**Background**

A builder of small drilling and milling machines needs a motorized spindle for a horizontal headstock. Its customers cut aluminium and steel with small tools, which need high speed and coolant through the tool. The maker is a precision turning and grinding shop. It has no budget for casting or press tools and winds its motors by hand. This is a premium product: accuracy and uptime matter more than price. Volume is 300 a year.

**Goals**

- 10 kW continuous at 30,000 rpm, and running up to 36,000 rpm.
- At the tool face: 1,000 N drilling thrust, 500 N side force, and 300 N pull towards the work with full coolant pressure.
- Holds HSK-C50 holders (DIN 69893) with at least 11 kN. One operator changes tools at standstill, and release must free a stuck holder.
- Coolant through the tool at 50 bar; must also run dry.
- Taper run-out 0.003 mm or less; balance grade G1.
- New bearings without disturbing the winding.

**Constraints**

- Headstock: 120 mm bore, six M6 threads on a 133 mm circle. Everything behind the mounting face passes the bore from the front.
- Tool face 85 to 110 mm ahead of the headstock face.
- Overall length up to 460 mm; mass up to 26 kg.
- Converter: 350 V, up to 1,400 Hz, 30 A.
- Supplies: cooling water at 3 bar (circuit tested at 6), air at 4 to 6 bar, coolant at 50 bar. There is no hydraulic supply. A lubrication unit may be added.
- Hoses and cables leave at the rear. Hose ends: G1/8 for water, G1/4 for coolant, M5 for air and lubricant.
- Chips and coolant splash the nose all shift.

## Design

**What the cut asks of the shaft**

10 kW at 30,000 rpm is 3.2 Nm; I rate the motor at 3.5 Nm, which is 11 kW. For the 36,000 rpm limit I size rotating parts and fits at 42,000 rpm.

The rotor goes on the tool shaft between the bearings. A separate motor in line would add two bearings and a coupling, some 60 mm, and this layout at 413 mm leaves only 47 mm of the length allowed.

The front bearings slide on over the 50 mm nose and its M52 thread, so their bore must be 55 mm. I take two hybrid 71911 bearings, 55 x 80 x 13, rated 44,000 rpm on oil-air. Their mean diameter times speed is 67.5 x 42,000 = 2.8 million, too much for grease. A 60 mm bore would be stiffer but raises this to 3.0 million. At 42,000 rpm the inner ring grows by about 0.03 mm more than the shaft, so the seat is 0.035 mm tight.

The pairs' centres lie 46 and 274 mm behind the tool face. The 500 N side force loads the front pair with 500 x 274/228 = 600 N and the rear pair, two 7007 bearings, with 100 N.

A shaft 40 K hotter than the housing grows 228 x 12e-6 x 40 = 0.11 mm between the pairs. Rigidly set bearings would lose preload by that much. Instead the front outer rings are clamped, and the rear ones sit in a sliding sleeve of 100Cr6 pushed rearwards by eight springs of 1.6 mm wire. Each has a rate of 64 N/mm and is squeezed by 2.2 mm, so I estimate 140 N each, 1,120 N together. Drilling thrust goes into a solid shoulder, but a pull towards the work is held by the springs alone. Coolant takes its share too: 5 MPa on the union's 10 mm plunger is 393 N forwards, leaving about 730 N, or 670 N once the shaft has grown by 0.11 mm and the springs have relaxed.

**Holding the tool without hydraulics**

A spring drawbar would make changes quicker. Squeezing an 11 kN spring with 4 bar air needs 27,500 mm², and a full 120 mm piston has 11,300 mm². That means three pistons. With 8 mm each for piston, wall and stroke they need 72 mm, and I have 47.

So the clamp is a cartridge in the nose, worked by a 4 mm hex key through a 6 mm side hole. A cross screw with M8 x 1 right-hand and M6 x 1 left-hand threads drives two jaws outwards. Their 30 degree faces draw the holder onto taper and face. I estimate 12.6 kN of pull at 10 Nm on the key and a friction of 0.15, and up to 22 kN with fresh paste.

Turned the other way, the jaws lift an ejector by 1 mm. It starts 0.2 mm short of the holder's floor, so the holder moves 0.8 mm. The cartridge sits in a bayonet locked by two M3 screws, so a worn one is replaced without touching the shaft.

**A motor inside a 98 mm bore**

The rotor is 56 mm across and 90 mm long. 3.5 Nm needs an air-gap shear of 3.5/(2 x 222e-6 m³) = 7.9 kPa, modest for a water-cooled motor. A rotor with magnets on its surface would run cooler but needs a retaining sleeve over them at 123 m/s. A copper cage is built from sheet and bar with a torch, which suits this shop.

Four poles need 1,200 Hz at 36,000 rpm, within the converter's range. Two poles would halve that but roughly double the iron behind the slots, from 5.75 to 11.5 mm. The stator would then measure 99.6 mm, more than the housing bore, with no jacket at all.

Thirty copper bars are brazed to CuCr1Zr end rings. At 42,000 rpm a plain ring would carry 8,900 x 103² = 94 MPa, but the bar notches leave 3.9 of its 6.5 mm, which raises this to about 160 MPa in copper softened by brazing. Titanium balancing rings therefore have a lip shrunk over each end ring. The rotor sheet is M270-35A, with a highest stress estimated at 410 MPa at 42,000 rpm. That is close to what this grade yields at, so I buy it against a certified yield strength and spin-test it.

**Water, oil, air and leads through an 11 mm wall**

Everything behind the flange must pass 120 mm, so all services run inside. The housing wall is 11 mm: a 4 mm duct with 3 mm of steel inside it, 2.4 mm at the seal reliefs, and 4 mm outside. Two 4.8 mm ducts carry water to and from an aluminium jacket with a ten-turn groove. Cutting the groove into the housing would use up the wall that the ducts need.

Oil-air reaches nozzles in the outer spacer of each bearing pair, and spent oil drains at the bottom. Sealing air blows out through a 0.15 mm gap round the nose nut. Motor leads pass along a flat on the rear bearing carrier.

For tool coolant, a contact seal would burn when run dry. The rotary union therefore has two silicon carbide faces that a spring parts by 0.4 mm. Coolant pressure closes them.

**Making 300 a year**

Without casting or press tools, nearly everything is cut from bar.

- The housing, of 42CrMo4, is turned, bored, stress relieved, gun drilled and ground. Cross holes are closed with pressed plugs.
- The shaft, of 31CrMoV9, is turned, spark eroded at keys and bayonet, nitrided and ground. It needs grinding stock and thread reliefs.
- The front housing and rear carrier, of C45, have seat and spigot ground in one chucking.
- Motor sheets are laser cut, bonded and ground.

Bearings, seal faces, M23 and M17 sockets, speed sensor, thermistors, temperature probe, O-rings and screws are bought.

**Order of assembly**

1. Braze and cap the cage, shrink the rotor onto the shaft, and draw resin into the slots.
2. Fit the warmed front bearings, spacers and nose nut, then the clamp cartridge. Balance in two planes, and slide the front bearing housing on from behind.
3. Wind the stator, shrink it into the jacket, and push the jacket into the housing from the rear.
4. Insert the shaft module from the front and screw it down, then the front cover.
5. Push the rear carrier home by the bearings' inner rings, so the balls are spared the force of the shaft fit. Tighten the rear nut.
6. Fit rear cover, sockets, spigot and union. Test for leaks and run in.

**Where it stands against the brief**

- Power: rated 11 kW at 25 A; continuous heating to be tested.
- Speed: the front bearings are rated 44,000 rpm; the smaller rear ones have no stated rating and are to be tested. The first critical speed is estimated at 62,000 rpm; to be tested.
- Thrust and side force: shared out above, but not yet set against the bearings' load ratings; bearing life must be worked out from these, then tested.
- 300 N pull: met on the spring estimate, about 670 N with full coolant and a warm shaft. Together with the full side force it is met too: 670 - 300 leaves 370 N on the front pair, whose 600 N side load at a contact angle of 19 degrees needs at least 600 x tan 19° = 207 N. Springs of 1.4 mm wire, 840 N together, would leave only 120 N. The price is that the bearings carry the stronger preload all the time, so the combined load and the bearings' heat and life are to be tested before release.
- HSK-C50 and 11 kN hold: socket to DIN 69063, pull estimated at 12.6 kN; both to be gauged. Coolant at 50 bar acts on 302 mm² behind the ejector and pushes the holder out with 1.5 kN, which leaves about 11.1 kN, a thin margin on a guessed friction, so 11 kN isn't shown yet. If the gauge reads less, the clamp screw and jaws need a coating of lower friction. The pull also depends on the paste, so I ask for a monthly check.
- Release: 0.8 mm of push; freeing a stuck holder is to be tested. One operator can change tools alone, with 3.7 turns of one hand key to release and 3.7 to clamp.
- Coolant at 50 bar: face rings are rated 80 bar; tightness to be tested. Dry running: met; the 0.4 mm gap still measures 0.25 mm when the shaft is 40 K hotter than the housing. The union spills a little at each closing, so its leak port needs a falling hose.
- Run-out and balance: to be tested. G1 at 36,000 rpm allows 1/3,770 mm, or 0.27 µm, of offset, hence the screws in both balancing rings. The rear nut and spigot go on after balancing, so a way to trim the rear end afterwards must still be worked out.
- Bearing change: met; the shaft module leaves forwards through the stator, once the temperature probe's leads are unsoldered at the rear.
- Headstock fit: met for the six screws on 133 mm and the rear cover of 119.8 mm. The sleeve is 120 mm, like the bore, so its fit stays open until the buyer gives the bore's tolerance and the sleeve gets one to match.
- Tool face: met, 98 mm ahead of the headstock face, within 85 to 110 mm.
- Length: met, 413 of 460 mm.
- Mass: met, 23 of 26 kg. That is awkward to guide into a bore by hand, so the flange has an M8 hole on top for a lifting eye. The centre of mass lies well behind it, so the rear end must be held up until it enters the bore. Hands could be crushed there, so safe fitting is missed: before release it needs a load-tested lifting device that hangs the spindle level. Still to be worked out are how its hook clears the headstock while the weight hangs about 80 mm behind the eye, what counterweight that takes ahead of the nose, and the test load. The model doesn't have this device yet.
- Converter: met in frequency, 1,200 of 1,400 Hz. The 25 A, of 30 A, assumes an efficiency times power factor of 11,000/(1.73 x 350 x 25) = 0.73, to be measured. Hose ends: met for the supplies listed, with G1/8, G1/4 and M5; the union's leak port adds one Rp1/8 hose, which starts downwards.
- Water at 6 bar: to be tested; the flow at 3 bar must be worked out against the motor's heat.
- Air at 4 to 6 bar: feeds the nose seal and an oil-air unit, which has to be added.
- Splash: to be tested. The key hole stays open and must be blown clean.
- Price: not costed.
- 300 a year: about six a week; the hours for winding and brazing by hand must be worked out first.

design.py (build123d, millimetres) builds the pieces and their assembly, and ends with product, the parts list, where each made piece names the folder of its shop programs. Its other words: bodies: what moves as one, the first standing still; joins: how the copies of a body hold; joints: a tree, each at 0 in the pose drawn; after: joints that move first; holds_by: the pair that keeps a setting, or hand, or load; stops: copies that meet at the end of a range; couples: gears, screws, belts and cables; followers: pushed along until they touch; springs: their two ends; order: each copy with the way it comes from, and how far; show: about six seconds of the product at work; stands: false if it is held, hung or bolted down; mounted: what a wall, door or bench holds; along: threaded on before the wire is fixed; pushed: stays until it is moved on; part_of: the larger machine; in_place: wound, tied or threaded where it sits; yearly: how many are made in a year; spec: the ratings, loads, sizes and flows of such a product; turn: leaves its place by turning; harnesses: wires and cables with their ends, holds and runs, cut to length. Part 1 of 2:

FILE: design.py
"""Flanged motor spindle, 11 kW, with a manual HSK-C50 clamp, water jacket, oil-air feeds and a rotary union.

Each piece has its axis along z, which points rearwards. Angles about it: 0 far side, 90 top, 180 near side.
Turned outlines are rows of (diameter, z) or (diameter, z, chamfer), from front to rear.
"""
from collections import namedtuple
from math import cos, radians, sin, tan

from build123d import *


# Stations, from the tool face; HEAD is the front housing, BACK the rear cover
FLINGER_Z, COVER_Z, HEAD_Z, HOUSING_Z, LOCK_Z, BACK_Z = 13, 15, 23, 60, 230, 306
FRONT_Z, JACKET_Z, STACK_Z, CARRIER_Z, REAR_Z, SHAFT_L, SEAL_Z = 28, 82, 110, 238, 255, 305, 354

# Outside
SLEEVE_D, HEAD_D, BACK_D, FLINGER_D, UNION_D = 120, 117, 119.8, 64, 33
FLANGE_D, FLANGE_AT, FLANGE_W, BOLT_CIRCLE = 147, 14, 24, 133
FLAT_R, FLAT_ANGLES, POCKET_R, POCKET_L = 72.8, (90, 180), 59.2, 25
BACK_T, PAD_L, PAD_W, PAD_H, PAD_R = 15, 107, 48, 6, 3
UNION_L, GUIDE_AT, GUIDE_R = 76, 43, 16
COVER_CIRCLE, COVER_ANGLES, COVER_SINK = 89, (26, 154, 213, 327), 4.4
KEY_ANGLE, FLINGER_ANGLE = 210, 190

# Fits, on the diameter
SLIP, SEAT, SHRINK, CAP_SHRINK = 0.04, 0.01, 0.05, 0.07
STATOR_SHRINK, JACKET_PLAY = 0.1, 0.16  # the stator swells the jacket by half of this play

# Screws and passages
HEAD_CIRCLE, HEAD_ANGLES, HEAD_SINK, SPIGOT_D, SPIGOT_L = 102, range(15, 360, 60), 16, 88, 11
BACK_CIRCLE, CARRIER_CIRCLE, BACK_ANGLES, BACK_SINK = 107, 85, range(45, 360, 90), 7
DUCT_CIRCLE, PORT_CIRCLE, RECESS = 108, 102, 0.75
DOWEL_ANGLES, DOWEL_D, DOWEL_L, DOWEL_IN = (150, 330), 4, 12, 7  # they centre the rear cover, and so the union
PROBE, FRONT_OIL, AIR, REAR_OIL, WATER_OUT, DRAIN, WATER_IN = 0, 34, 58, 90, 248, 270, 292
FRONT_DUCTS, WATER_DUCTS = (FRONT_OIL, AIR, DRAIN), (WATER_IN, WATER_OUT)
DUCT_PLUG, WATER_PLUG, PLUG_SINK = (3.5, 2), (6, 3), 0.17  # diameter and length
SPACER_ANGLE, COUNTERSINK, SCREW_SINK = 292, 9.8, 0.42  # for ISO 10642 M4

# Sockets, sensors and leads
Socket = namedtuple("Socket", "x y thread flange screw_circle hole pin_circle pin pins")
POWER, SIGNAL = Socket(37.5, -11, 23, 26, 29, 20, 10, 2, 4), Socket(42.5, 13, 17, 21, 22.6, 14, 8, 1, 8)
LEAD_FLAT, EARTH_AT, STUD_SEAT = 38.5, (13, 5.5), 44.3
SENSOR_R, SENSOR_SIZE, SENSOR_SINK, SENSOR_SCREW = 25, (8, 22, 5), 4, 6
ROOM_R, ROOM_L, ROOM_W, ROOM_DEPTH = 44, 42, 22, 11
PTC_CIRCLE, PTC_ANGLES, PTC_D, PTC_L, PTC_PROUD = 72, (75, 105, 135), 3, 10, 2  # one in each phase

# Spindle bearings 71911 and 7007 (ISO 15)
Bearing = namedtuple("Bearing", "bore outside width inner_rim outer_rim ball feed fit")  # fit: keeps the inner ring tight at 42,000 rpm
FRONT, REAR = Bearing(55, 80, 13, 63, 72, 7, FRONT_OIL, 0.035), Bearing(35, 62, 14, 44, 53, 7, REAR_OIL, 0.015)
FRONT_SEAT, REAR_SEAT, REAR_SHOULDER = FRONT.bore + FRONT.fit, REAR.bore + REAR.fit, 39.9
HEAD_BORE, SLIDER_BORE, SPACER_W = FRONT.outside + SEAT, REAR.outside + SEAT, 10
FRONT_SET, REAR_SET = 2 * FRONT.width + SPACER_W, 2 * REAR.width + SPACER_W
SLIDER_D, SLIDER_L, SLIDER_LIP = 72, 50, 4
SPRING_CIRCLE, SPRING_ANGLES, SPRING_D, SPRING_WIRE, SPRING_L, SPRING_GAP = 62, range(0, 360, 45), 8, 1.6, 11, 2  # 4 active coils, 13.2 long when free: 140 N each

# Four-pole induction motor and its jacket
STACK_L, STATOR_D, ROTOR_D, ROTOR_BORE, AIR_GAP = 90, 88, 56, 40, 0.3
SLOTS, SLOT_FROM, SLOT_TO, TOOTH, OVERHANG, OVERHANG_R = 24, 29.3, 38.3, 3.4, 22, 35
BAR_ANGLES, BAR_D, BAR_HOLE, BAR_CIRCLE, BAR_SLIT = range(0, 360, 12), 2.5, 2.6, 50.8, 0.8
END_RING_W, BALANCE_W, CAGE_GAP = 6, 10, 0.2  # the gap lets the hot cage grow
JACKET_D, CHANNEL_AT, CHANNEL_W, CHANNEL_ROOT, CHANNEL_LEAD, CHANNEL_TURNS, GALLERY_W = 98, 23, 6, 92, 10, 10, 10
RELIEF_D, LEAD_IN = 99.2, 2  # the jacket's O-rings pass each hole in the housing untouched
JACKET_GAP = 1  # behind the jacket: room to grow, and the way out for spent oil

# HSK-C50 socket (DIN 69063, ISO 12164-2): 0.011 under the shank of DIN 69893, and a drive key for each of its two slot depths
NOSE_D, GAUGE_D, GAUGE_AT, TAPER, TAPER_L = 50, 37.998, 5, 10, 16.5
SOCKET_DEPTH, SOCKET_FOOT, TALL_DRIVER_AT, LOW_DRIVER_AT, DRIVER_W, KEY_AT = 25.5, 37, 18, 21, 10.45, 7.5

# Clamp cartridge, held in the shaft by a bayonet
CLAMP_D, CLAMP_FRONT, PISTON_D, EJECTOR_FRONT = 25.8, -9, 22, -9.8
PISTON_FLOOR, STEM_D, BLADE_T, NECK_D, TAIL_D, TAIL_END, TAIL_FLOOR, CLAMP_CIRCLE = -2, 10, 3, 23, 22, 43, 44.5, 16
LUG_D, LUG_ROOT, LUG_W, LUG_R, LUG_FROM, LUG_TO, LUG_ANGLE, NOTCH_CIRCLE, NOTCH_W = 31, 22.6, 11, 3, 30.5, 35.5, 45, 29.6, 3.1
ENTRY, ENTRY_ANGLE = (31.6, 14, 3), -30  # the slot that lets the lugs in: length, width, corner
WINDOW_FROM, WINDOW_TO, WINDOW_W, WINDOW_R = 2, 16.5, 11, 0.4
JAW_IN, JAW_OUT, SHOULDER_R, SHOULDER_ANGLE, RAMP, RAMP_RISE, JAW_EDGE = 5.2, 15.2, 13, 30, 2.5, 1.9, 0.3
STROKE, OVERTRAVEL, EJECT, PITCH, SCREW_L, STOP_D, STOP_L, HEEL, EJECTOR_END = 2.7, 0.7, 1, 1, 24, 3, 14, 2, 14

# Rotary union
UNION_FLANGE_D, UNION_FLANGE_T, UNION_CIRCLE, CHAMBER_D, COLLAR_D, COLLAR_L, SLINGER_D = 48, 14, 41, 26, 19, 13, 24
PLUNGER_D, PLUNGER_L, PLUNGER_FLOOR, PLUNGER_FLANGE, SPRING_BORE, RETAINER_AT, LIFT_OFF = 10, 30, 47, 7, 22, 29, 0.4
FACE_RING, FACE_SEAT, FACE_HOLDER_D, UNION_SPRING, RETAINER = (7, 11, 4), 2.5, 15, (21.5, 1.4), (18.6, 23, 1)

# What follows from these
HOUSING_L, HEAD_L, COVER_T = BACK_Z - HOUSING_Z, HOUSING_Z - HEAD_Z, HEAD_Z - COVER_Z
JACKET_L, CARRIER_L, BACK_L = CARRIER_Z - JACKET_GAP - JACKET_Z, BACK_Z - CARRIER_Z, BACK_T + PAD_H
SLIDER_Z, NUT_Z, UNION_Z = REAR_Z - SLIDER_LIP, REAR_Z + REAR_SET, BACK_Z + BACK_L
ROTOR_Z, ROTOR_END = STACK_Z - END_RING_W - BALANCE_W, STACK_Z + STACK_L + END_RING_W + BALANCE_W
PLUNGER_Z, UNION_SPRING_Z = SEAL_Z + LIFT_OFF + FACE_RING[2] - FACE_SEAT, UNION_Z + RETAINER_AT + RETAINER[2]
UNION_SPRING_L = UNION_Z + PLUNGER_FLOOR - PLUNGER_FLANGE - UNION_SPRING_Z
GALLERIES = CHANNEL_AT, CHANNEL_AT + CHANNEL_TURNS * CHANNEL_LEAD

UP = (Align.CENTER, Align.CENTER, Align.MIN)
DOWN = (Align.CENTER, Align.CENTER, Align.MAX)
Groove = namedtuple("Groove", "mouth root z width ramp", defaults=(0,))  # two diameters, its middle, its width and the length of each sloped side
FaceGroove = namedtuple("FaceGroove", "inner outer z depth")  # in a face that looks forwards
Thread = namedtuple("Thread", "d pitch start end")
Holes = namedtuple("Holes", "name mouths d depth tap point sink", defaults=(None, 140, 0))  # tap: (diameter, pitch, depth)


def polar(d, angle, z=0):
    return Vector(d / 2 * cos(radians(angle)), d / 2 * sin(radians(angle)), z)


def fore(circle, angles, z=0):
    """Mouths of holes in a face that looks forwards."""
    return [Plane(polar(circle, a, z), z_dir=(0, 0, -1)) for a in angles]


def aft(circle, angles, z, x=0, y=0):
    """Mouths of holes in a face that looks rearwards."""
    return [Plane(polar(circle, a, z) + (x, y, 0), z_dir=(0, 0, 1)) for a in angles]


def rim(d, angles, *stations):
    """Mouths of radial holes."""
    return [Plane(polar(d, a, z), z_dir=polar(2, a)) for a in angles for z in stations]


def chamfered(rows):
    """The corners (radius, z) of a turned outline."""
    corners, points = [Vector(d / 2, z) for d, z, *_ in rows], []
    for k, (corner, row) in enumerate(zip(corners, rows)):
        sides = corners[k - 1], corners[(k + 1) % len(rows)]
        points += [corner + (side - corner).normalized() * row[2] for side in sides] if row[2:] else [corner]
    return [(p.X, p.Y) for p in points]


def turned(outside, inside=None, grooves=()):
    """Revolves the half section between two outlines, and cuts its grooves."""
    inside = inside or [(0, outside[0][1]), (0, outside[-1][1])]
    with BuildSketch(Plane.XZ) as section:
        Polygon(*chamfered(outside + inside[::-1]), align=None)
        for g in grooves:
            half = (g.mouth / 2, g.width / 2 + g.ramp), (g.root / 2, g.width / 2)
            Polygon(*[(r, g.z - side * w) for side in (1, -1) for r, w in half[::side]], align=None, mode=Mode.SUBTRACT)
    revolve(section.sketch, Axis.Z)


def face_grooved(g):
    with BuildSketch(Plane.XY.offset(g.z)) as ring:
        Circle(g.outer / 2)
        Circle(g.inner / 2, mode=Mode.SUBTRACT)
    extrude(ring.sketch, g.depth, mode=Mode.SUBTRACT)


def drilled(*patterns):
    """Cuts holes with their drill points and threads."""
    for h in patterns:
        with Locations(*h.mouths):
            Cylinder(h.d / 2, h.depth, align=DOWN, mode=Mode.SUBTRACT)
            if h.tap:
                Cylinder(h.tap[0] / 2, h.tap[2], align=DOWN, mode=Mode.SUBTRACT)
            if h.sink:
                Cone(0, h.sink / 2, h.sink / 2, align=DOWN, mode=Mode.SUBTRACT)
            if h.point < 180:
                with Locations((0, 0, -h.depth)):
                    Cone(0, h.d / 2, h.d / 2 / tan(radians(h.point / 2)), align=DOWN, mode=Mode.SUBTRACT)


def plain(d, length, edge=0.3):
    return [(d, 0, edge), (d, length, edge)]


def plugged(mouths, depth, plug=DUCT_PLUG):
    """Cross holes, and the reamed seats on which their plugs stop."""
    return Holes("cross holes", mouths, plug[0] - 1, depth, point=118), Holes("plug seats", mouths, *plug, point=118)


def spacer_screw_hole(d, z):
    return Holes("M4 for the spacer screw", rim(d, [SPACER_ANGLE], z), 3.3, 24, (4, 0.7, 22), 118, COUNTERSINK)


def recesses(mouths):
    return Holes("O-ring recesses", mouths, 7.2, RECESS, point=180)


def tapped_m5(mouths):
    return Holes("M5 holes", mouths, 4.2, 13, (5, 0.8, 10.5))


def taper_d(z):
    return GAUGE_D + (GAUGE_AT - z) / TAPER


# ---------------------------------------------------------------- Housings and covers

HOUSING_OUT = [(SLEEVE_D, 0, 0.5), (SLEEVE_D, FLANGE_AT), (FLANGE_D, FLANGE_AT, 0.5), (FLANGE_D, FLANGE_AT + FLANGE_W, 0.5),
               (SLEEVE_D, FLANGE_AT + FLANGE_W), (SLEEVE_D, HOUSING_L, 0.5)]
HOUSING_IN = [(SPIGOT_D, 0, 0.5), (SPIGOT_D, JACKET_Z - HOUSING_Z), (JACKET_D, JACKET_Z - HOUSING_Z), (JACKET_D, HOUSING_L - LEAD_IN), (RELIEF_D, HOUSING_L, 0.2)]
BOLTS = fore(BOLT_CIRCLE, range(45, 360, 60), FLANGE_AT)
HOUSING_FORE = [Holes("flange counterbores", BOLTS, 11, 12, point=180), Holes("flange holes for M6", BOLTS, 6.6, FLANGE_W + 1),
                tapped_m5(fore(HEAD_CIRCLE, HEAD_ANGLES)), recesses(fore(DUCT_CIRCLE, (PROBE, *FRONT_DUCTS)))]
HOUSING_AFT = [tapped_m5(aft(BACK_CIRCLE, BACK_ANGLES, HOUSING_L)), recesses(aft(DUCT_CIRCLE, FRONT_DUCTS + WATER_DUCTS, HOUSING_L))]
HOUSING_DOWELS = Holes("dowel holes", aft(BACK_CIRCLE, DOWEL_ANGLES, HOUSING_L), DOWEL_D, DOWEL_IN + 1.5)
WATER_AT = [(a, JACKET_Z - HOUSING_Z + z) for a, z in zip(WATER_DUCTS, GALLERIES)]
HOUSING_DUCTS = [Holes("ducts", aft(DUCT_CIRCLE, (PROBE, *FRONT_DUCTS), HOUSING_L), 4, HOUSING_L + 1),
                 *[Holes("water duct", aft(DUCT_CIRCLE, [a], HOUSING_L), 4.8, HOUSING_L - z + 4, point=118) for a, z in WATER_AT]]
WATER_PLUGS = [rim(SLEEVE_D, [a], z)[0] for a, z in WATER_AT]
HOUSING_PLUGS = rim(FLANGE_D, [DRAIN], FLANGE_AT + 4) + rim(SLEEVE_D, [DRAIN], CARRIER_Z - JACKET_GAP / 2 - HOUSING_Z)
WATER_CROSS, HOUSING_CROSS = plugged(WATER_PLUGS, 16, WATER_PLUG), plugged(HOUSING_PLUGS, 30)
HOUSING_RELIEFS = [*[Groove(JACKET_D, RELIEF_D, z, 6, LEAD_IN) for _, z in WATER_AT], Groove(JACKET_D, RELIEF_D, LOCK_Z + 2.5 - HOUSING_Z, 15, LEAD_IN)]
PICKUP_HOLES = [Holes("M8 for a pick-up or lifting eye", rim(2 * FLAT_R, [a], FLANGE_AT + FLANGE_W / 2), 6.8, 16, (8, 1.25, 13)) for a in FLAT_ANGLES]
LOCK_HOLE = Holes("M8 for the jacket screw", rim(2 * POCKET_R, [90], LOCK_Z - HOUSING_Z), 6.8, 16, (8, 1.25, 13.5))


def make_housing():
    with BuildPart() as housing:
        turned(HOUSING_OUT, HOUSING_IN, HOUSING_RELIEFS)
        with Locations(*[h.mouths[0] for h in PICKUP_HOLES]):
            Box(FLANGE_W, FLANGE_W, 2, align=UP, mode=Mode.SUBTRACT)
        with Locations(*LOCK_HOLE.mouths):
            Box(POCKET_L, POCKET_L, 2, align=UP, mode=Mode.SUBTRACT)
        drilled(*HOUSING_FORE, *HOUSING_AFT, HOUSING_DOWELS, *HOUSING_DUCTS, *WATER_CROSS, *HOUSING_CROSS, *PICKUP_HOLES, LOCK_HOLE)
    return housing.part


HEAD_SHOULDER = FRONT_Z + FRONT_SET - HEAD_Z
HEAD_OUT = [*plain(HEAD_D, HEAD_L), (SPIGOT_D - SEAT, HEAD_L), (SPIGOT_D - SEAT, HEAD_L + SPIGOT_L, 1)]
HEAD_IN = [(HEAD_BORE, 0, 0.5), (HEAD_BORE, HEAD_SHOULDER), (FRONT.outer_rim, HEAD_SHOULDER), (FRONT.outer_rim, HEAD_L + SPIGOT_L, 0.5)]
HEAD_FORE = [Holes("counterbores", fore(HEAD_CIRCLE, HEAD_ANGLES), 9.5, HEAD_SINK, point=180), Holes("screw holes", fore(HEAD_CIRCLE, HEAD_ANGLES), 5.5, HEAD_L + 1),
             Holes("M4 holes", fore(COVER_CIRCLE, COVER_ANGLES), 3.3, 10.5, (4, 0.7, 8)),
             recesses(fore(DUCT_CIRCLE, [AIR])), Holes("air duct", fore(DUCT_CIRCLE, [AIR]), 4, HEAD_L + 1)]
HEAD_FEED = HEAD_SHOULDER - FRONT_SET / 2
PROBE_DEPTH = 25
HEAD_AFT = [Holes("oil duct", aft(DUCT_CIRCLE, [FRONT_OIL], HEAD_L), 4, HEAD_L - HEAD_FEED + 2), Holes("drain duct", aft(DUCT_CIRCLE, [DRAIN], HEAD_L), 4, HEAD_L - 2.5),
            Holes("probe pocket", aft(DUCT_CIRCLE, [PROBE], HEAD_L), 4.1, PROBE_DEPTH)]
HEAD_PLUGS = rim(HEAD_D, [FRONT_OIL, DRAIN], HEAD_FEED) + rim(HEAD_D, [DRAIN], 3.5)
HEAD_CROSS, HEAD_LOCK = plugged(HEAD_PLUGS, 19), spacer_screw_hole(HEAD_D, HEAD_FEED)


def make_front_housing():
    with BuildPart() as head:
        turned(HEAD_OUT, HEAD_IN)
        drilled(*HEAD_FORE, *HEAD_AFT, *HEAD_CROSS, HEAD_LOCK)
    return head.part


COVER_L, GAP_D, NOTCH = FRONT_Z - COVER_Z, FLINGER_D + 0.3, (5, 2.5)
COVER_OUT = [(HEAD_D, 0, 2), (HEAD_D, COVER_T, 0.3), (FRONT.outside - SLIP, COVER_T), (FRONT.outside - SLIP, COVER_L, 0.5)]
COVER_IN = [(GAP_D, 0, 0.5), (GAP_D, COVER_L - 3), (FRONT.outer_rim, COVER_L - 3), (FRONT.outer_rim, COVER_L, 0.3)]
CATCH_GROOVE, AIR_GROOVE = Groove(GAP_D, 69, 2.25, 1.5), Groove(GAP_D, 75, 6, 3)  # the labyrinth
WEEP_HOLE = Holes("drain of the catch groove", [Plane(polar(HEAD_D, DRAIN, 4.5), z_dir=polar(HEAD_D - CATCH_GROOVE.root, DRAIN, 4.5 - CATCH_GROOVE.z))], 2, 24.5, point=118)
COVER_FORE = [Holes("counterbores", fore(COVER_CIRCLE, COVER_ANGLES), 8, COVER_SINK, point=180), Holes("screw holes", fore(COVER_CIRCLE, COVER_ANGLES), 4.5, COVER_T + 1)]
COVER_AFT = Holes("air duct", aft(DUCT_CIRCLE, [AIR], COVER_T), 4, 4.5)
COVER_PLUGS = rim(HEAD_D, [AIR], AIR_GROOVE.z - 1)
COVER_CROSS = plugged(COVER_PLUGS, 22)


def make_front_cover():
    with BuildPart() as cover:
        turned(COVER_OUT, COVER_IN, [CATCH_GROOVE, AIR_GROOVE])
        with Locations(polar(FRONT.outer_rim + 4, DRAIN, COVER_L)):  # oil drain notch
            Box(NOTCH[0], 8, NOTCH[1], align=DOWN, mode=Mode.SUBTRACT)
        drilled(*COVER_FORE, COVER_AFT, *COVER_CROSS, WEEP_HOLE)
    return cover.part


BACK_OUT = [(BACK_D, 0, 0.2), (BACK_D, BACK_L), (CHAMBER_D - 2 * SEAT, BACK_L), (CHAMBER_D - 2 * SEAT, BACK_L + 3, 0.3),
            (COLLAR_D, BACK_L + 3), (COLLAR_D, BACK_L + COLLAR_L, 0.5)]  # the collar stands in the union's leak chamber as a dam
BACK_IN = plain(FACE_HOLDER_D + 0.5, BACK_L + COLLAR_L)
BACK_SEAL = FaceGroove(115.6, 118.2, 0, RECESS)
BACK_SCREWS = aft(BACK_CIRCLE, BACK_ANGLES, BACK_T) + aft(CARRIER_CIRCLE, BACK_ANGLES, BACK_T)
SOCKET_SCREWS = [mouth for s in (POWER, SIGNAL) for mouth in aft(s.screw_circle, BACK_ANGLES, BACK_L, s.x, s.y)]
BACK_AFT = [Holes("counterbores", BACK_SCREWS, 9, BACK_SINK, point=180), Holes("screw holes", BACK_SCREWS, 5.5, BACK_T + 1),
            Holes("M5 oil, air and drain ports", aft(DUCT_CIRCLE, FRONT_DUCTS, BACK_T) + aft(CARRIER_CIRCLE, [REAR_OIL, DRAIN], BACK_T), 4.2, BACK_T + 1, (5, 0.8, 8)),
            Holes("G1/8 water ports", aft(PORT_CIRCLE, WATER_DUCTS, BACK_T), 8.8, 12.5, (9.73, 0.907, 8.5), 180),  # ISO 228
            *[Holes("socket hole", aft(0, [0], BACK_L, s.x, s.y), s.hole, BACK_L - 6, point=180) for s in (POWER, SIGNAL)],
            Holes("M3 holes", SOCKET_SCREWS + aft(UNION_CIRCLE, BACK_ANGLES, BACK_L), 2.5, 8.5, (3, 0.5, 7))]
SENSOR_HOLE = Holes("M3 for the speed sensor", [Plane((SENSOR_R, SENSOR_SCREW, SENSOR_SINK), z_dir=(0, 0, -1))], 2.5, 9, (3, 0.5, 7.5))
BACK_FORE = [Holes("water ducts", fore(DUCT_CIRCLE, WATER_DUCTS), 5, 6, point=180), SENSOR_HOLE]
BACK_DOWELS = Holes("dowel holes", fore(BACK_CIRCLE, DOWEL_ANGLES), DOWEL_D + SLIP, DOWEL_L - DOWEL_IN + 1.5)
SENSOR_BED, LEAD_SLOT = (SENSOR_SIZE[1] + 1, SENSOR_SIZE[0] + 0.2), 6


def make_rear_cover():
    with BuildPart() as cover:
        turned(BACK_OUT, BACK_IN)
        face_grooved(BACK_SEAL)
        with BuildSketch(Plane.XY.offset(BACK_T)):
            Circle(BACK_D)
            RectangleRounded(PAD_L, PAD_W, PAD_R, mode=Mode.SUBTRACT)
        extrude(amount=PAD_H, mode=Mode.SUBTRACT)
        with BuildSketch(), Locations((ROOM_R, 0)):  # room for the leads
            SlotOverall(ROOM_L, ROOM_W, rotation=90)
        extrude(amount=ROOM_DEPTH, mode=Mode.SUBTRACT)
        with BuildSketch(), Locations((SENSOR_R, 0)):  # bed of the speed sensor
            SlotOverall(*SENSOR_BED, rotation=90)
            Rectangle(ROOM_R - SENSOR_R, LEAD_SLOT, align=(Align.MIN, Align.CENTER))
        extrude(amount=SENSOR_SINK, mode=Mode.SUBTRACT)
        drilled(*BACK_AFT, *BACK_FORE, BACK_DOWELS)
    return cover.part


def plug_outline(d, length):
    return [(d + 3 * SEAT, -length, 0.3), (d + 3 * SEAT, 0)]


def make_plug(size):
    with BuildPart() as plug:
        turned(plug_outline(*size))
    return plug.part


# ---------------------------------------------------------------- Shaft and bearing parts

NOSE_THREAD, NUT_THREAD = Thread(52, 1, 17, FRONT_Z - 3), Thread(34, 1, SHAFT_L, NUT_Z + 1.5)
SHAFT_OUT = [(NOSE_D, 0, 0.4), (NOSE_D, NOSE_THREAD.start), (NOSE_THREAD.d, NOSE_THREAD.start, 0.7), (NOSE_THREAD.d, FRONT_Z + 0.5),
             (FRONT_SEAT, FRONT_Z + 0.5, 0.5), (FRONT_SEAT, FRONT_Z + FRONT_SET), (62, FRONT_Z + FRONT_SET, 0.3), (62, 76), (52, 84), (52, ROTOR_Z, 0.5),
             (ROTOR_BORE + SHRINK, ROTOR_Z), (ROTOR_BORE + SHRINK, ROTOR_END), (REAR_SHOULDER, ROTOR_END + 2), (REAR_SHOULDER, REAR_Z, 0.1),
             (REAR_SEAT, REAR_Z), (REAR_SEAT, NUT_Z - 0.5), (NUT_THREAD.d, NUT_Z - 0.5), (NUT_THREAD.d, SHAFT_L, 0.7)]
SPIGOT_PILOT, BORE_D = (12, 8), 5
SHAFT_IN = [(taper_d(0), 0, 0.3), (taper_d(TAPER_L), TAPER_L), (taper_d(TAPER_L), TALL_DRIVER_AT), (26.5, TALL_DRIVER_AT), (26.5, SOCKET_DEPTH),
            (NECK_D, SOCKET_DEPTH), (NECK_D, LUG_TO + 0.5), (TAIL_D, LUG_TO + 2), (TAIL_D, TAIL_FLOOR), (BORE_D, TAIL_FLOOR),
            (BORE_D, SHAFT_L - SPIGOT_PILOT[1]), (SPIGOT_PILOT[0], SHAFT_L - SPIGOT_PILOT[1]), (SPIGOT_PILOT[0], SHAFT_L, 0.7)]
SHAFT_RELIEFS = [Groove(NOSE_THREAD.d, 50.6, FRONT_Z - 1.25, 3.5), Groove(NUT_THREAD.d, 32.6, NUT_Z + 0.5, 2)]
TAPER_RELIEF = Groove(36, 37.4, (TAPER_L + TALL_DRIVER_AT) / 2, TALL_DRIVER_AT - TAPER_L)
BAYONET = Groove(NECK_D, LUG_D + 2, (LUG_FROM + LUG_TO + 0.5) / 2, LUG_TO + 0.5 - LUG_FROM)
BAYONET_HOLES = Holes("M3 for the screws that lock the lugs", fore(NOTCH_CIRCLE, [LUG_ANGLE, LUG_ANGLE + 180], SOCKET_DEPTH), 2.5, 9, (3, 0.5, 7.5), 118)
FACE_HOLES = Holes("M2 balancing holes", fore(44, range(30, 360, 60)), 1.6, 5.5, (2, 0.4, 4))
KEY_HOLE = Holes("key hole", rim(NOSE_D, [0], KEY_AT), 6, 8, point=118)
COUNTER_HOLES = Holes("blind holes that balance key hole, jaws and tall key", rim(NOSE_D, [128, 180], KEY_AT), 8, 2, point=118)
SPIGOT_HOLE = Holes("left-hand thread of the spigot", aft(0, [0], SHAFT_L), 9, 23, (10, 1, 20))


def make_shaft():
    with BuildPart() as shaft:
        turned(SHAFT_OUT, SHAFT_IN, [*SHAFT_RELIEFS, TAPER_RELIEF, BAYONET])
        for floor, keys in (SOCKET_DEPTH, Align.CENTER), (LOW_DRIVER_AT, Align.MIN):  # leaves both drive keys, then lowers one
            with BuildSketch(Plane.XY.offset(TALL_DRIVER_AT)):
                Circle(SOCKET_FOOT / 2)
                Rectangle(DRIVER_W, NOSE_D, align=(Align.CENTER, keys), mode=Mode.SUBTRACT)
            extrude(amount=floor - TALL_DRIVER_AT, mode=Mode.SUBTRACT)
        with BuildSketch():
            RectangleRounded(*ENTRY, rotation=ENTRY_ANGLE)
        extrude(amount=BAYONET.z, mode=Mode.SUBTRACT)
        drilled(FACE_HOLES, KEY_HOLE, COUNTER_HOLES, BAYONET_HOLES, SPIGOT_HOLE)
    return shaft.part


FLINGER_L = FRONT_Z - FLINGER_Z
FLINGER_OUT = plain(FLINGER_D, FLINGER_L, 0.5)
FLINGER_IN = [(NOSE_D + 0.2, 0, 0.3), (NOSE_D + 0.2, 3), (NOSE_THREAD.d, 3), (NOSE_THREAD.d, FLINGER_L)]
FLINGER_RELIEF, FLINGER_THREAD = Groove(NOSE_THREAD.d - 1, 52.4, 4.5, 3), Thread(NOSE_THREAD.d, 1, FLINGER_L, 6)
FLINGER_HOLES = [Holes("M2 balancing holes", fore(57, range(30, 360, 60)), 1.6, 5.5, (2, 0.4, 4)), Holes("spanner holes", fore(58, [0, 180]), 2.5, 4)]


def make_flinger_nut():
    with BuildPart() as nut:
        turned(FLINGER_OUT, FLINGER_IN, [FLINGER_RELIEF])
        drilled(*FLINGER_HOLES)
    return nut.part


NUT_L = 11
NUT_OUT, NUT_IN = [(43, 0, 0.3), (43, 3), (59, 3, 0.5), (59, NUT_L, 0.5)], [(NUT_THREAD.d, 0), (NUT_THREAD.d, NUT_L)]
NUT_SLOT = 20, 2.5  # takes the spanner, and gives the speed sensor two pulses a turn


def make_rear_nut():
    with BuildPart() as nut:
        turned(NUT_OUT, NUT_IN)
        with Locations((0, 0, NUT_L)):
            Box(SLIDER_D, *NUT_SLOT, align=DOWN, mode=Mode.SUBTRACT)
    return nut.part


def inner_spacer(b):
    return plain(b.inner_rim - 3, SPACER_W), plain(b.bore + b.fit + 3 * SEAT, SPACER_W)


def outer_spacer(b):
    return plain(b.outside - SLIP, SPACER_W), plain(b.inner_rim - 2, SPACER_W)


def nozzle_circle(b):
    """Between inner ring and cage."""
    return b.inner_rim + 1.5


def screw_pocket(d, z, depth):
    """The tip of the spacer screw stands in it, with 0.75 of travel each way."""
    return Holes("pocket for the spacer screw", rim(d, [SPACER_ANGLE], z), 5.5, depth, point=118)


def oil_holes(b):
    """The feed ends in a nozzle towards each row of balls; the drain starts level with the outer rings' shoulders."""
    middle = SPACER_W / 2
    return [Holes("wide mouths", rim(b.outside, [b.feed, DRAIN], middle), 4.5, 0.5, point=118), screw_pocket(b.outside, middle, 3),
            Holes("feed", rim(b.outside, [b.feed], middle), 2.5, (b.outside - nozzle_circle(b)) / 2, point=118),
            Holes("nozzles", fore(nozzle_circle(b), [b.feed]), 1.2, SPACER_W + 0.5, point=118),
            Holes("drain", rim(b.outside, [DRAIN], middle), 2.5, 11, point=118), Holes("side drains", fore(b.outer_rim - 1, [DRAIN]), 2, SPACER_W + 0.5, point=118)]


def make_inner_spacer(bearing):
    with BuildPart() as spacer:
        turned(*inner_spacer(bearing))
    return spacer.part


def make_outer_spacer(bearing):
    with BuildPart() as spacer:
        turned(*outer_spacer(bearing))
        drilled(*oil_holes(bearing))
    return spacer.part


CARRIER_FLOOR, CARRIER_FEED = SLIDER_Z - SPRING_GAP - CARRIER_Z, REAR_Z + REAR_SET / 2 - CARRIER_Z
CARRIER_OUT = plain(JACKET_D - 2 * SEAT, CARRIER_L, 0.5)
CARRIER_IN = [(43, 0, 0.5), (43, CARRIER_FLOOR), (SLIDER_D, CARRIER_FLOOR), (SLIDER_D, CARRIER_L, 0.5)]
CARRIER_AFT = [Holes("spring pockets", aft(SPRING_CIRCLE, SPRING_ANGLES, CARRIER_FLOOR), SPRING_D + 0.5, SPRING_L - SPRING_GAP, point=180),
               Holes("oil duct", aft(CARRIER_CIRCLE, [REAR_OIL], CARRIER_L), 4.2, CARRIER_L - CARRIER_FEED + 2),
               Holes("drain duct", aft(CARRIER_CIRCLE, [DRAIN], CARRIER_L), 4.8, CARRIER_L - CARRIER_FLOOR - 1),
               tapped_m5(aft(CARRIER_CIRCLE, BACK_ANGLES, CARRIER_L)), recesses(aft(CARRIER_CIRCLE, [REAR_OIL, DRAIN], CARRIER_L))]
CARRIER_PLUGS = rim(JACKET_D, [REAR_OIL], CARRIER_FEED) + rim(JACKET_D, [DRAIN], CARRIER_FLOOR + 1.5, CARRIER_FEED, CARRIER_L - 3.5)  # a drain at each side of each bearing
CARRIER_CROSS, CARRIER_LOCK = plugged(CARRIER_PLUGS, 14), spacer_screw_hole(JACKET_D, CARRIER_FEED)
EARTH_HOLE = Holes("M4 for the earth screw", [Plane((LEAD_FLAT, *EARTH_AT), z_dir=(1, 0, 0))], 3.3, 11, (4, 0.7, 9))


def make_rear_carrier():
    with BuildPart() as carrier:
        turned(CARRIER_OUT, CARRIER_IN)
        with Locations((LEAD_FLAT, 0)):  # channel for the leads
            Box(JACKET_D, JACKET_D, CARRIER_L, align=(Align.MIN, Align.CENTER, Align.MIN), mode=Mode.SUBTRACT)
        drilled(*CARRIER_AFT, *CARRIER_CROSS, CARRIER_LOCK, EARTH_HOLE)
    return carrier.part


SLIDER_OUT = plain(SLIDER_D - 3 * SEAT, SLIDER_L, 0.5)
SLIDER_IN = [(REAR.outer_rim, 0, 0.3), (REAR.outer_rim, SLIDER_LIP), (SLIDER_BORE, SLIDER_LIP), (SLIDER_BORE, SLIDER_L, 0.5)]
SLIDER_SEALS = [Groove(SLIDER_D, SLIDER_D - 2.5, z, 2.1) for z in (10, 36)]
SLIDER_FEED = SLIDER_LIP + REAR_SET / 2
SLIDER_HOLES = [Holes("oil and drain holes", rim(SLIDER_D, [REAR_OIL, DRAIN], SLIDER_FEED), 4, 6, point=118), screw_pocket(SLIDER_D, SLIDER_FEED, 6)]


def make_sliding_sleeve():
    with BuildPart() as sleeve:
        turned(SLIDER_OUT, SLIDER_IN, SLIDER_SEALS)
        drilled(*SLIDER_HOLES)
    return sleeve.part


def make_spring(d, wire, length):
    with BuildPart() as spring:
        Cylinder(d / 2, length, align=UP)
        Hole(d / 2 - wire)
    return spring.part


# ---------------------------------------------------------------- Motor

JACKET_OUT = plain(JACKET_D - JACKET_PLAY, JACKET_L, 1)
JACKET_IN = [(85, 0, 0.5), (85, STACK_Z - JACKET_Z), (STATOR_D, STACK_Z - JACKET_Z), (STATOR_D, JACKET_L, 2)]
JACKET_SEALS = [Groove(JACKET_D, JACKET_D - 3.1, z, 2.7) for z in (GALLERIES[0] - 12, GALLERIES[1] + 12)]
JACKET_GALLERIES = [Groove(JACKET_D, CHANNEL_ROOT - 0.2, z, GALLERY_W) for z in GALLERIES]
LOCK_SEAT = Holes("seat of the jacket screw", rim(JACKET_D, [90], LOCK_Z - JACKET_Z), 8.2, 2.5, point=180)
STUD_HOLE = Holes("earth stud of the stator", rim(JACKET_D, [0], LOCK_Z - JACKET_Z), 4.2, 6, point=118, sink=COUNTERSINK)
STUD_FLAT, STUD_FLAT_L = (18, 8), 12.5  # a flat in the bore, for its washer and lug


def make_cooling_jacket():
    depth = (JACKET_D - CHANNEL_ROOT) / 2 + 1
    with BuildPart() as one_turn:
        with BuildSketch(Plane.XZ), Locations((CHANNEL_ROOT / 2 + depth / 2, 0)):
            Rectangle(depth, CHANNEL_W)
        sweep(path=Edge.make_helix(CHANNEL_LEAD, CHANNEL_LEAD, JACKET_D / 2), is_frenet=True)
    with BuildPart() as jacket:
        turned(JACKET_OUT, JACKET_IN, JACKET_SEALS + JACKET_GALLERIES)
        for k in range(CHANNEL_TURNS):
            with Locations((0, 0, CHANNEL_AT + k * CHANNEL_LEAD)):
                add(one_turn.part, mode=Mode.SUBTRACT)
        with BuildSketch(Plane.XY.offset(JACKET_L)), Locations((STUD_SEAT - STUD_FLAT[1] / 2, 0)):
            SlotOverall(*STUD_FLAT, rotation=90)
        extrude(amount=-STUD_FLAT_L, mode=Mode.SUBTRACT)
        drilled(LOCK_SEAT, STUD_HOLE)
    return jacket.part


def stator_slots():
    """Slots between teeth of even width."""
    side = [(r, r * tan(radians(180 / SLOTS)) - TOOTH / 2) for r in (SLOT_FROM, SLOT_TO)]
    with BuildSketch() as slots, PolarLocations(0, SLOTS):
        Polygon(*[(r, -w) for r, w in side], *side[::-1], align=None)
    return slots.sketch


STATOR_OUT, STATOR_BORE = STATOR_D + STATOR_SHRINK, ROTOR_D + 2 * AIR_GAP


def make_stator_stack(stock=0):
    with BuildPart() as stack:
        with BuildSketch():
            Circle(STATOR_OUT / 2 + stock)
            Circle(STATOR_BORE / 2 - stock, mode=Mode.SUBTRACT)
            add(stator_slots(), mode=Mode.SUBTRACT)
            with PolarLocations(STATOR_BORE / 2, SLOTS):
                Rectangle(3, 2, mode=Mode.SUBTRACT)
        extrude(amount=STACK_L)
    return stack.part


PTC_BEDS = Holes("beds of the thermistors", aft(PTC_CIRCLE, PTC_ANGLES, STACK_L + OVERHANG), PTC_D + 0.1, PTC_L - PTC_PROUD, point=180)


def make_winding():  # slot liners are part of it
    with BuildPart() as winding:
        with BuildSketch(Plane.XZ), Locations((OVERHANG_R, -OVERHANG / 2 - 1), (OVERHANG_R, STACK_L + OVERHANG / 2 + 1)):
            RectangleRounded(11, OVERHANG - 2, 2)
        revolve(axis=Axis.Z)
        with BuildSketch(Plane.XY.offset(-5)):
            add(stator_slots())
        extrude(amount=STACK_L + 10)
        drilled(PTC_BEDS)
    return winding.part


CAGE_D, CAP_L = BAR_CIRCLE + BAR_HOLE, BALANCE_W + END_RING_W
END_RING = plain(CAGE_D, END_RING_W), plain(ROTOR_BORE + 0.4, END_RING_W)
BALANCE_RING = plain(ROTOR_D, CAP_L), [*plain(ROTOR_BORE, BALANCE_W - CAGE_GAP, 0.6),
                                       (CAGE_D - CAP_SHRINK, BALANCE_W - CAGE_GAP), (CAGE_D - CAP_SHRINK, CAP_L, 0.3)]  # its lip caps end ring and bars
BALANCE_HOLES = Holes("M4 balancing holes", rim(ROTOR_D, range(0, 360, 60), BALANCE_W / 2), 3.3, 12, (4, 0.7, 10), 118)


def make_rotor_stack(stock=0):
    with BuildPart() as stack:
        with BuildSketch():
            Circle(ROTOR_D / 2 + stock)
            Circle(ROTOR_BORE / 2 - stock, mode=Mode.SUBTRACT)
            with PolarLocations(BAR_CIRCLE / 2, len(BAR_ANGLES)):
                Circle(BAR_HOLE / 2, mode=Mode.SUBTRACT)
                Rectangle(ROTOR_D - BAR_CIRCLE, BAR_SLIT, align=(Align.MIN, Align.CENTER), mode=Mode.SUBTRACT)
        extrude(amount=STACK_L)
    return stack.part


def make_rotor_bar():
    with BuildPart() as bar:
        Cylinder(BAR_D / 2, STACK_L + 2 * END_RING_W, align=UP)
    return bar.part


def make_end_ring():
    with BuildPart() as ring:
        turned(*END_RING)
        with BuildSketch(), PolarLocations(BAR_CIRCLE / 2 + BAR_HOLE, len(BAR_ANGLES)):
            SlotCenterToCenter(2 * BAR_HOLE, BAR_HOLE)
        extrude(amount=END_RING_W, mode=Mode.SUBTRACT)
    return ring.part


def make_balancing_ring():
    with BuildPart() as ring:
        turned(*BALANCE_RING)
        drilled(BALANCE_HOLES)
    return ring.part


# ---------------------------------------------------------------- Clamp cartridge; z = 0 is the tool face

CLAMP_NECK, CLAMP_TAIL, CLAMP_SHOULDER = NECK_D - 2 * SEAT, TAIL_D - 2 * SEAT, SOCKET_DEPTH - SLIP
CLAMP_OUT = [(23.6, CLAMP_FRONT), (CLAMP_D, CLAMP_FRONT + 3), (CLAMP_D, CLAMP_SHOULDER), (CLAMP_NECK, CLAMP_SHOULDER), (CLAMP_NECK, LUG_FROM),
             (LUG_D, LUG_FROM, 0.2), (LUG_D, LUG_TO, 0.5), (CLAMP_TAIL, LUG_TO), (CLAMP_TAIL, TAIL_END, 0.5)]
CLAMP_IN = [(PISTON_D, CLAMP_FRONT, 0.4), (PISTON_D, PISTON_FLOOR), (STEM_D, PISTON_FLOOR, 0.3), (STEM_D, WINDOW_FROM + 2), (0, WINDOW_FROM + 2), (0, TAIL_END)]
CLAMP_SEAL = Groove(TAIL_D, TAIL_D - 1.6, TAIL_END - 2.5, 1.4)
COOLANT_HOLES = Holes("coolant holes", fore(CLAMP_CIRCLE, [90, 270], PISTON_FLOOR), 2.5, TAIL_END - PISTON_FLOOR)
STOP_AT = JAW_IN + HEEL + OVERTRAVEL + STOP_D / 2  # each stop pin lies half sunk across the window's roof
STOP_HOLES = Holes("stop pin holes", [Plane((x, CLAMP_D / 2, WINDOW_TO), z_dir=(0, 1, 0)) for x in (STOP_AT, -STOP_AT)], STOP_D + 0.05, CLAMP_D, point=180)


def make_clamp_body():
    with BuildPart() as body:
        turned(CLAMP_OUT, CLAMP_IN, [CLAMP_SEAL])
        with BuildSketch(Plane.XY.offset(LUG_TO)) as gaps:  # leave two notched lugs
            Circle(LUG_D)
            Circle(LUG_ROOT / 2, mode=Mode.SUBTRACT)
            Rectangle(3 * LUG_D, LUG_W, rotation=LUG_ANGLE, mode=Mode.SUBTRACT)
            fillet(gaps.vertices().sort_by_distance((0, 0, 0))[:4], LUG_R)
            with PolarLocations(NOTCH_CIRCLE / 2 + NOTCH_W, 2, LUG_ANGLE):
                SlotCenterToCenter(2 * NOTCH_W, NOTCH_W)
        extrude(amount=LUG_FROM - 0.5 - LUG_TO, mode=Mode.SUBTRACT)
        with BuildSketch(Plane.YZ), Locations((0, (WINDOW_FROM + WINDOW_TO) / 2)):  # guides the jaws
            RectangleRounded(WINDOW_W, WINDOW_TO - WINDOW_FROM, WINDOW_R)
        extrude(amount=CLAMP_D, both=True, mode=Mode.SUBTRACT)
        drilled(COOLANT_HOLES, STOP_HOLES)
    return body.part


EJECTOR_OUT = [(PISTON_D - SLIP, EJECTOR_FRONT, 0.2), (PISTON_D - SLIP, PISTON_FLOOR, 0.3), (STEM_D - SLIP, PISTON_FLOOR), (STEM_D - SLIP, EJECTOR_END, 0.5)]
NOSE_SEAL = FaceGroove(16, 20, EJECTOR_FRONT, 1.05)  # its ring, and the rim round it, meet the holder's floor (10 ahead of the face) outside the M16 of form A
EJECTOR_SEALS = [Groove(PISTON_D, PISTON_D - 1.6, -3.7, 1.4), Groove(STEM_D, STEM_D - 1.7, 0.3, 1.4)]
EJECTOR_BORE = Holes("coolant outlet", fore(0, [0], EJECTOR_FRONT), 7, 5.5)
EJECTOR_HOLES = Holes("slanted coolant holes", [Plane((0, 0, EJECTOR_FRONT), z_dir=(0, side, -1)) for side in (1, -1)], 2, 12, point=118)
EYE_AT, EYE_L, EYE_W = KEY_AT + EJECT / 2, 7.2, 6.1
RAMP_CUT = [(STEM_D / 2 + 1, WINDOW_FROM - 1), (STEM_D / 2 + 1, WINDOW_TO), (BLADE_T / 2, WINDOW_TO),
            (BLADE_T / 2, WINDOW_FROM + RAMP_RISE), (STEM_D / 2 - RAMP_RISE, WINDOW_FROM + RAMP_RISE)]


def make_ejector():
    with BuildPart() as ejector:
        turned(EJECTOR_OUT, grooves=EJECTOR_SEALS)
        face_grooved(NOSE_SEAL)
        with BuildSketch(Plane.XZ):  # blade with a 45 degree ramp for each jaw
            Polygon(*RAMP_CUT, align=None)
            mirror(about=Plane.YZ)
        extrude(amount=STEM_D, both=True, mode=Mode.SUBTRACT)
        with BuildSketch(Plane.YZ), Locations((0, EYE_AT)):  # eye round the clamp screw
            SlotOverall(EYE_L, EYE_W, rotation=90)
        extrude(amount=STEM_D, both=True, mode=Mode.SUBTRACT)
        drilled(EJECTOR_BORE, EJECTOR_HOLES)
    return ejector.part


KEY_THREAD, FAR_THREAD = Thread(8, PITCH, SCREW_L / 2, 4), Thread(6, PITCH, -SCREW_L / 2, -3)  # right hand, left hand
JAW_W, JAW_FROM, JAW_TO = WINDOW_W - 2 * SLIP, WINDOW_FROM + SLIP, WINDOW_TO - SLIP
SHOULDER_Z = JAW_TO - STOP_D / 2
JAW_DROP = (JAW_OUT - SHOULDER_R) * tan(radians(SHOULDER_ANGLE))


def jaw_holes(thread):
    mouth = [Plane((JAW_IN, 0, KEY_AT), z_dir=(-1, 0, 0))]
    return [Holes("clamp thread", mouth, thread.d - PITCH, 14, (thread.d, PITCH, 12)), *[Holes("room for the snap ring", mouth, 7.2, 1.5, point=118)] * (thread == FAR_THREAD)]


def make_jaw(thread):  # as it meets the shank's 30 degree shoulder (DIN 69893)
    with BuildPart() as jaw:
        with BuildSketch(Plane.XZ):
            Polygon((0, JAW_FROM), (JAW_OUT, JAW_FROM), (JAW_OUT, SHOULDER_Z - JAW_DROP), (SHOULDER_R, SHOULDER_Z), (SHOULDER_R, JAW_TO), (0, JAW_TO), align=None)
        revolve(axis=Axis.Z)
        with BuildSketch(Plane.YZ.offset(JAW_IN)) as guide, Locations((0, (JAW_FROM + JAW_TO) / 2)):
            Rectangle(JAW_W, JAW_TO - JAW_FROM)
            chamfer(guide.vertices(), JAW_EDGE)
        extrude(amount=JAW_OUT, mode=Mode.INTERSECT)
        with BuildSketch(Plane.XZ), Locations((JAW_IN, WINDOW_FROM)):
            RegularPolygon(RAMP, 4)
        extrude(amount=JAW_W, both=True, mode=Mode.SUBTRACT)
        with BuildSketch(Plane.XZ), Locations((JAW_IN + HEEL + JAW_OUT / 2, JAW_TO)):  # leaves a heel that fits round the stop pin
            SlotOverall(JAW_OUT, STOP_D)
        extrude(amount=JAW_W, both=True, mode=Mode.SUBTRACT)
        drilled(*jaw_holes(thread))
    return jaw.part


COLLAR_AT, SNAP_WIRE = BLADE_T / 2 + 0.35, 0.8  # the play lets both jaws pull alike, wherever their threads start
SNAP_GROOVE = Groove(FAR_THREAD.d, FAR_THREAD.d - SNAP_WIRE, -COLLAR_AT - SNAP_WIRE / 2, SNAP_WIRE + 0.05)
SCREW_OUT = [(FAR_THREAD.d, FAR_THREAD.start, 0.6), (FAR_THREAD.d, COLLAR_AT), (6.8, COLLAR_AT), (6.8, KEY_THREAD.end),
             (KEY_THREAD.d, KEY_THREAD.end + 0.6), (KEY_THREAD.d, KEY_THREAD.start, 0.6)]
HEX_AF, HEX_DEPTH, HEX_PILOT = 4, 4, Holes("pilot of the hexagon", aft(0, [0], KEY_THREAD.start), 4.1, 5)


def make_clamp_screw():
    with BuildPart() as screw:
        turned(SCREW_OUT, grooves=[SNAP_GROOVE])
        drilled(HEX_PILOT)
        hex_socket(HEX_AF, KEY_THREAD.start, HEX_DEPTH)
    return screw.part


# ---------------------------------------------------------------- Rotary union

UNION_OUT = [*plain(UNION_FLANGE_D, UNION_FLANGE_T), (UNION_D, UNION_FLANGE_T), (UNION_D, UNION_L, 1)]  # the flange keeps the leak port at the bottom
UNION_IN = [(CHAMBER_D, 0, 0.5), (CHAMBER_D, 20), (SPRING_BORE, 24), (SPRING_BORE, PLUNGER_FLOOR),
            (PLUNGER_D + 1, PLUNGER_FLOOR), (PLUNGER_D, PLUNGER_FLOOR + 0.9), (PLUNGER_D, UNION_L)]
RETAINER_GROOVE = Groove(SPRING_BORE, RETAINER[1], RETAINER_AT + 0.55, 1.1)
UNION_PORT = Holes("G1/4 coolant port", aft(0, [0], UNION_L), 11.8, 15.5, (13.16, 1.337, 12.5), 180)  # ISO 228
GUIDE_HOLES = [Holes("spot face", rim(UNION_D, [90], GUIDE_AT), 7.5, UNION_D / 2 - GUIDE_R, point=180), Holes("M4 for the guide screw", rim(UNION_D, [90], GUIDE_AT), 3.3, 11, (4, 0.7, 9.5))]
LEAK_HOLE = Holes("Rp1/8 leak port", rim(UNION_FLANGE_D, [DRAIN], UNION_FLANGE_T / 2), 8.8, 16, (9.73, 0.907, 14), 118)  # ISO 7-1
UNION_HOLES = Holes("screw holes", fore(UNION_CIRCLE, BACK_ANGLES), 3.4, UNION_FLANGE_T + 1)


def make_union_body():
    with BuildPart() as body:
        turned(UNION_OUT, UNION_IN, [RETAINER_GROOVE])
        drilled(UNION_PORT, *GUIDE_HOLES, LEAK_HOLE, UNION_HOLES)
    return body.part


SPIGOT_END, FACE_BORE = SEAL_Z - FACE_RING[2] + FACE_SEAT - SHAFT_L, FACE_RING[1] + 0.1
SLINGER_AT = UNION_Z + COLLAR_L + 1 - SHAFT_L  # it roofs the rear cover's collar, and throws leakage to the chamber's wall
SPIGOT_THREAD, SPIGOT_FLATS = Thread(10, 1, -18, -9), (13, SLINGER_AT + 5.5, 6)  # left hand; across, middle, length
SPIGOT_OUT = [(10, SPIGOT_THREAD.start, 0.7), (10, -7), (SPIGOT_PILOT[0] - 2 * SEAT, -7, 0.3), (SPIGOT_PILOT[0] - 2 * SEAT, 0), (FACE_HOLDER_D, 0, 0.2), (FACE_HOLDER_D, SLINGER_AT),
              (SLINGER_D, SLINGER_AT, 0.2), (SLINGER_D, SLINGER_AT + 2, 1), (FACE_HOLDER_D, SLINGER_AT + 2), (FACE_HOLDER_D, SPIGOT_END, 0.5)]
SPIGOT_IN = [(BORE_D, SPIGOT_THREAD.start), (BORE_D, SPIGOT_END - FACE_SEAT), (FACE_BORE, SPIGOT_END - FACE_SEAT), (FACE_BORE, SPIGOT_END)]
SPIGOT_GROOVES = [Groove(SPIGOT_PILOT[0], 10.4, -4, 1.4), Groove(10, 8.6, -8, 2)]


def make_union_spigot():
    with BuildPart() as spigot:
        turned(SPIGOT_OUT, SPIGOT_IN, SPIGOT_GROOVES)
        with Locations(*rim(SPIGOT_FLATS[0], [90, 270], SPIGOT_FLATS[1])):
            Box(FACE_HOLDER_D, SPIGOT_FLATS[2], 2, align=UP, mode=Mode.SUBTRACT)
    return spigot.part


PLUNGER_BACK, ORIFICE = UNION_Z + PLUNGER_FLOOR - PLUNGER_Z, 3  # the spring parts the faces; the pressure drop in the orifice shuts them
PLUNGER_OUT = [(FACE_HOLDER_D - 1, 0, 0.5), (FACE_HOLDER_D - 1, PLUNGER_BACK - PLUNGER_FLANGE), (SPRING_BORE - 0.3, PLUNGER_BACK - PLUNGER_FLANGE, 0.2),
               (SPRING_BORE - 0.3, PLUNGER_BACK, 0.5), (PLUNGER_D - SLIP, PLUNGER_BACK), (PLUNGER_D - SLIP, PLUNGER_L, 0.3)]
PLUNGER_IN = [(FACE_BORE, 0), (FACE_BORE, FACE_SEAT), (BORE_D, FACE_SEAT), (BORE_D, PLUNGER_L - 4), (ORIFICE, PLUNGER_L - 4), (ORIFICE, PLUNGER_L)]
PLUNGER_SEAL = Groove(PLUNGER_D, PLUNGER_D - 1.7, PLUNGER_L - 2.5, 1.4)
KEYWAY_W, KEYWAY_R = 4.2, 7.6

def make_seal_plunger():
    with BuildPart() as plunger:
        turned(PLUNGER_OUT, PLUNGER_IN, [PLUNGER_SEAL])
        with Locations((0, KEYWAY_R)):
            Box(KEYWAY_W, SPRING_BORE, PLUNGER_L, align=(Align.CENTER, Align.MIN, Align.MIN), mode=Mode.SUBTRACT)
    return plunger.part


# ---------------------------------------------------------------- Bought parts

def hex_socket(across, z, depth):
    with BuildSketch(Plane.XY.offset(z)) as hexagon:
        RegularPolygon(across / 2, 6, major_radius=False)
    extrude(hexagon.sketch, -depth, mode=Mode.SUBTRACT)


def make_cap_screw(d, length):
    head, key = {3: (5.5, 2.5), 4: (7, 3), 5: (8.5, 4)}[d]
    with BuildPart() as screw:
        turned([(d, -length, 0.12 * d), (d, 0), (head, 0), (head, d, 0.1 * d)])
        hex_socket(key, d, 0.55 * d)
    return screw.part


def make_countersunk_screw(d, length):
    with BuildPart() as screw:
        turned([(d, -length, 0.1 * d), (d, -0.62 * d), (2.24 * d, 0)])
        hex_socket(2.5, 0, 0.4 * d)
    return screw.part


def make_set_screw(d, length):
    with BuildPart() as screw:
        turned([(d, -length, 0.1 * d), (d, 0)])
        hex_socket(d / 2, 0, 0.39 * min(d, length))
    return screw.part


def make_nut():
    with BuildPart() as nut:
        with BuildSketch():
            RegularPolygon(3.5, 6, major_radius=False, rotation=30)
        extrude(amount=3.2)
        Hole(2)
    return nut.part


def make_pin(d, length):
    with BuildPart() as pin:
        turned(plain(d, length))
    return pin.part


def make_ring(bore, outside, width):
    with BuildPart() as ring:
        turned(plain(outside, width, 0.2), [(bore, 0), (bore, width)])
    return ring.part


def make_o_ring(bore, cord):
    with BuildPart() as ring:
        Torus((bore + cord) / 2, cord / 2)
    return ring.part


def make_groove_ring(groove, cord):
    """An O-ring as it lies stretched in its groove."""
    return make_o_ring((groove.mouth + groove.root) / 2 - cord, cord)
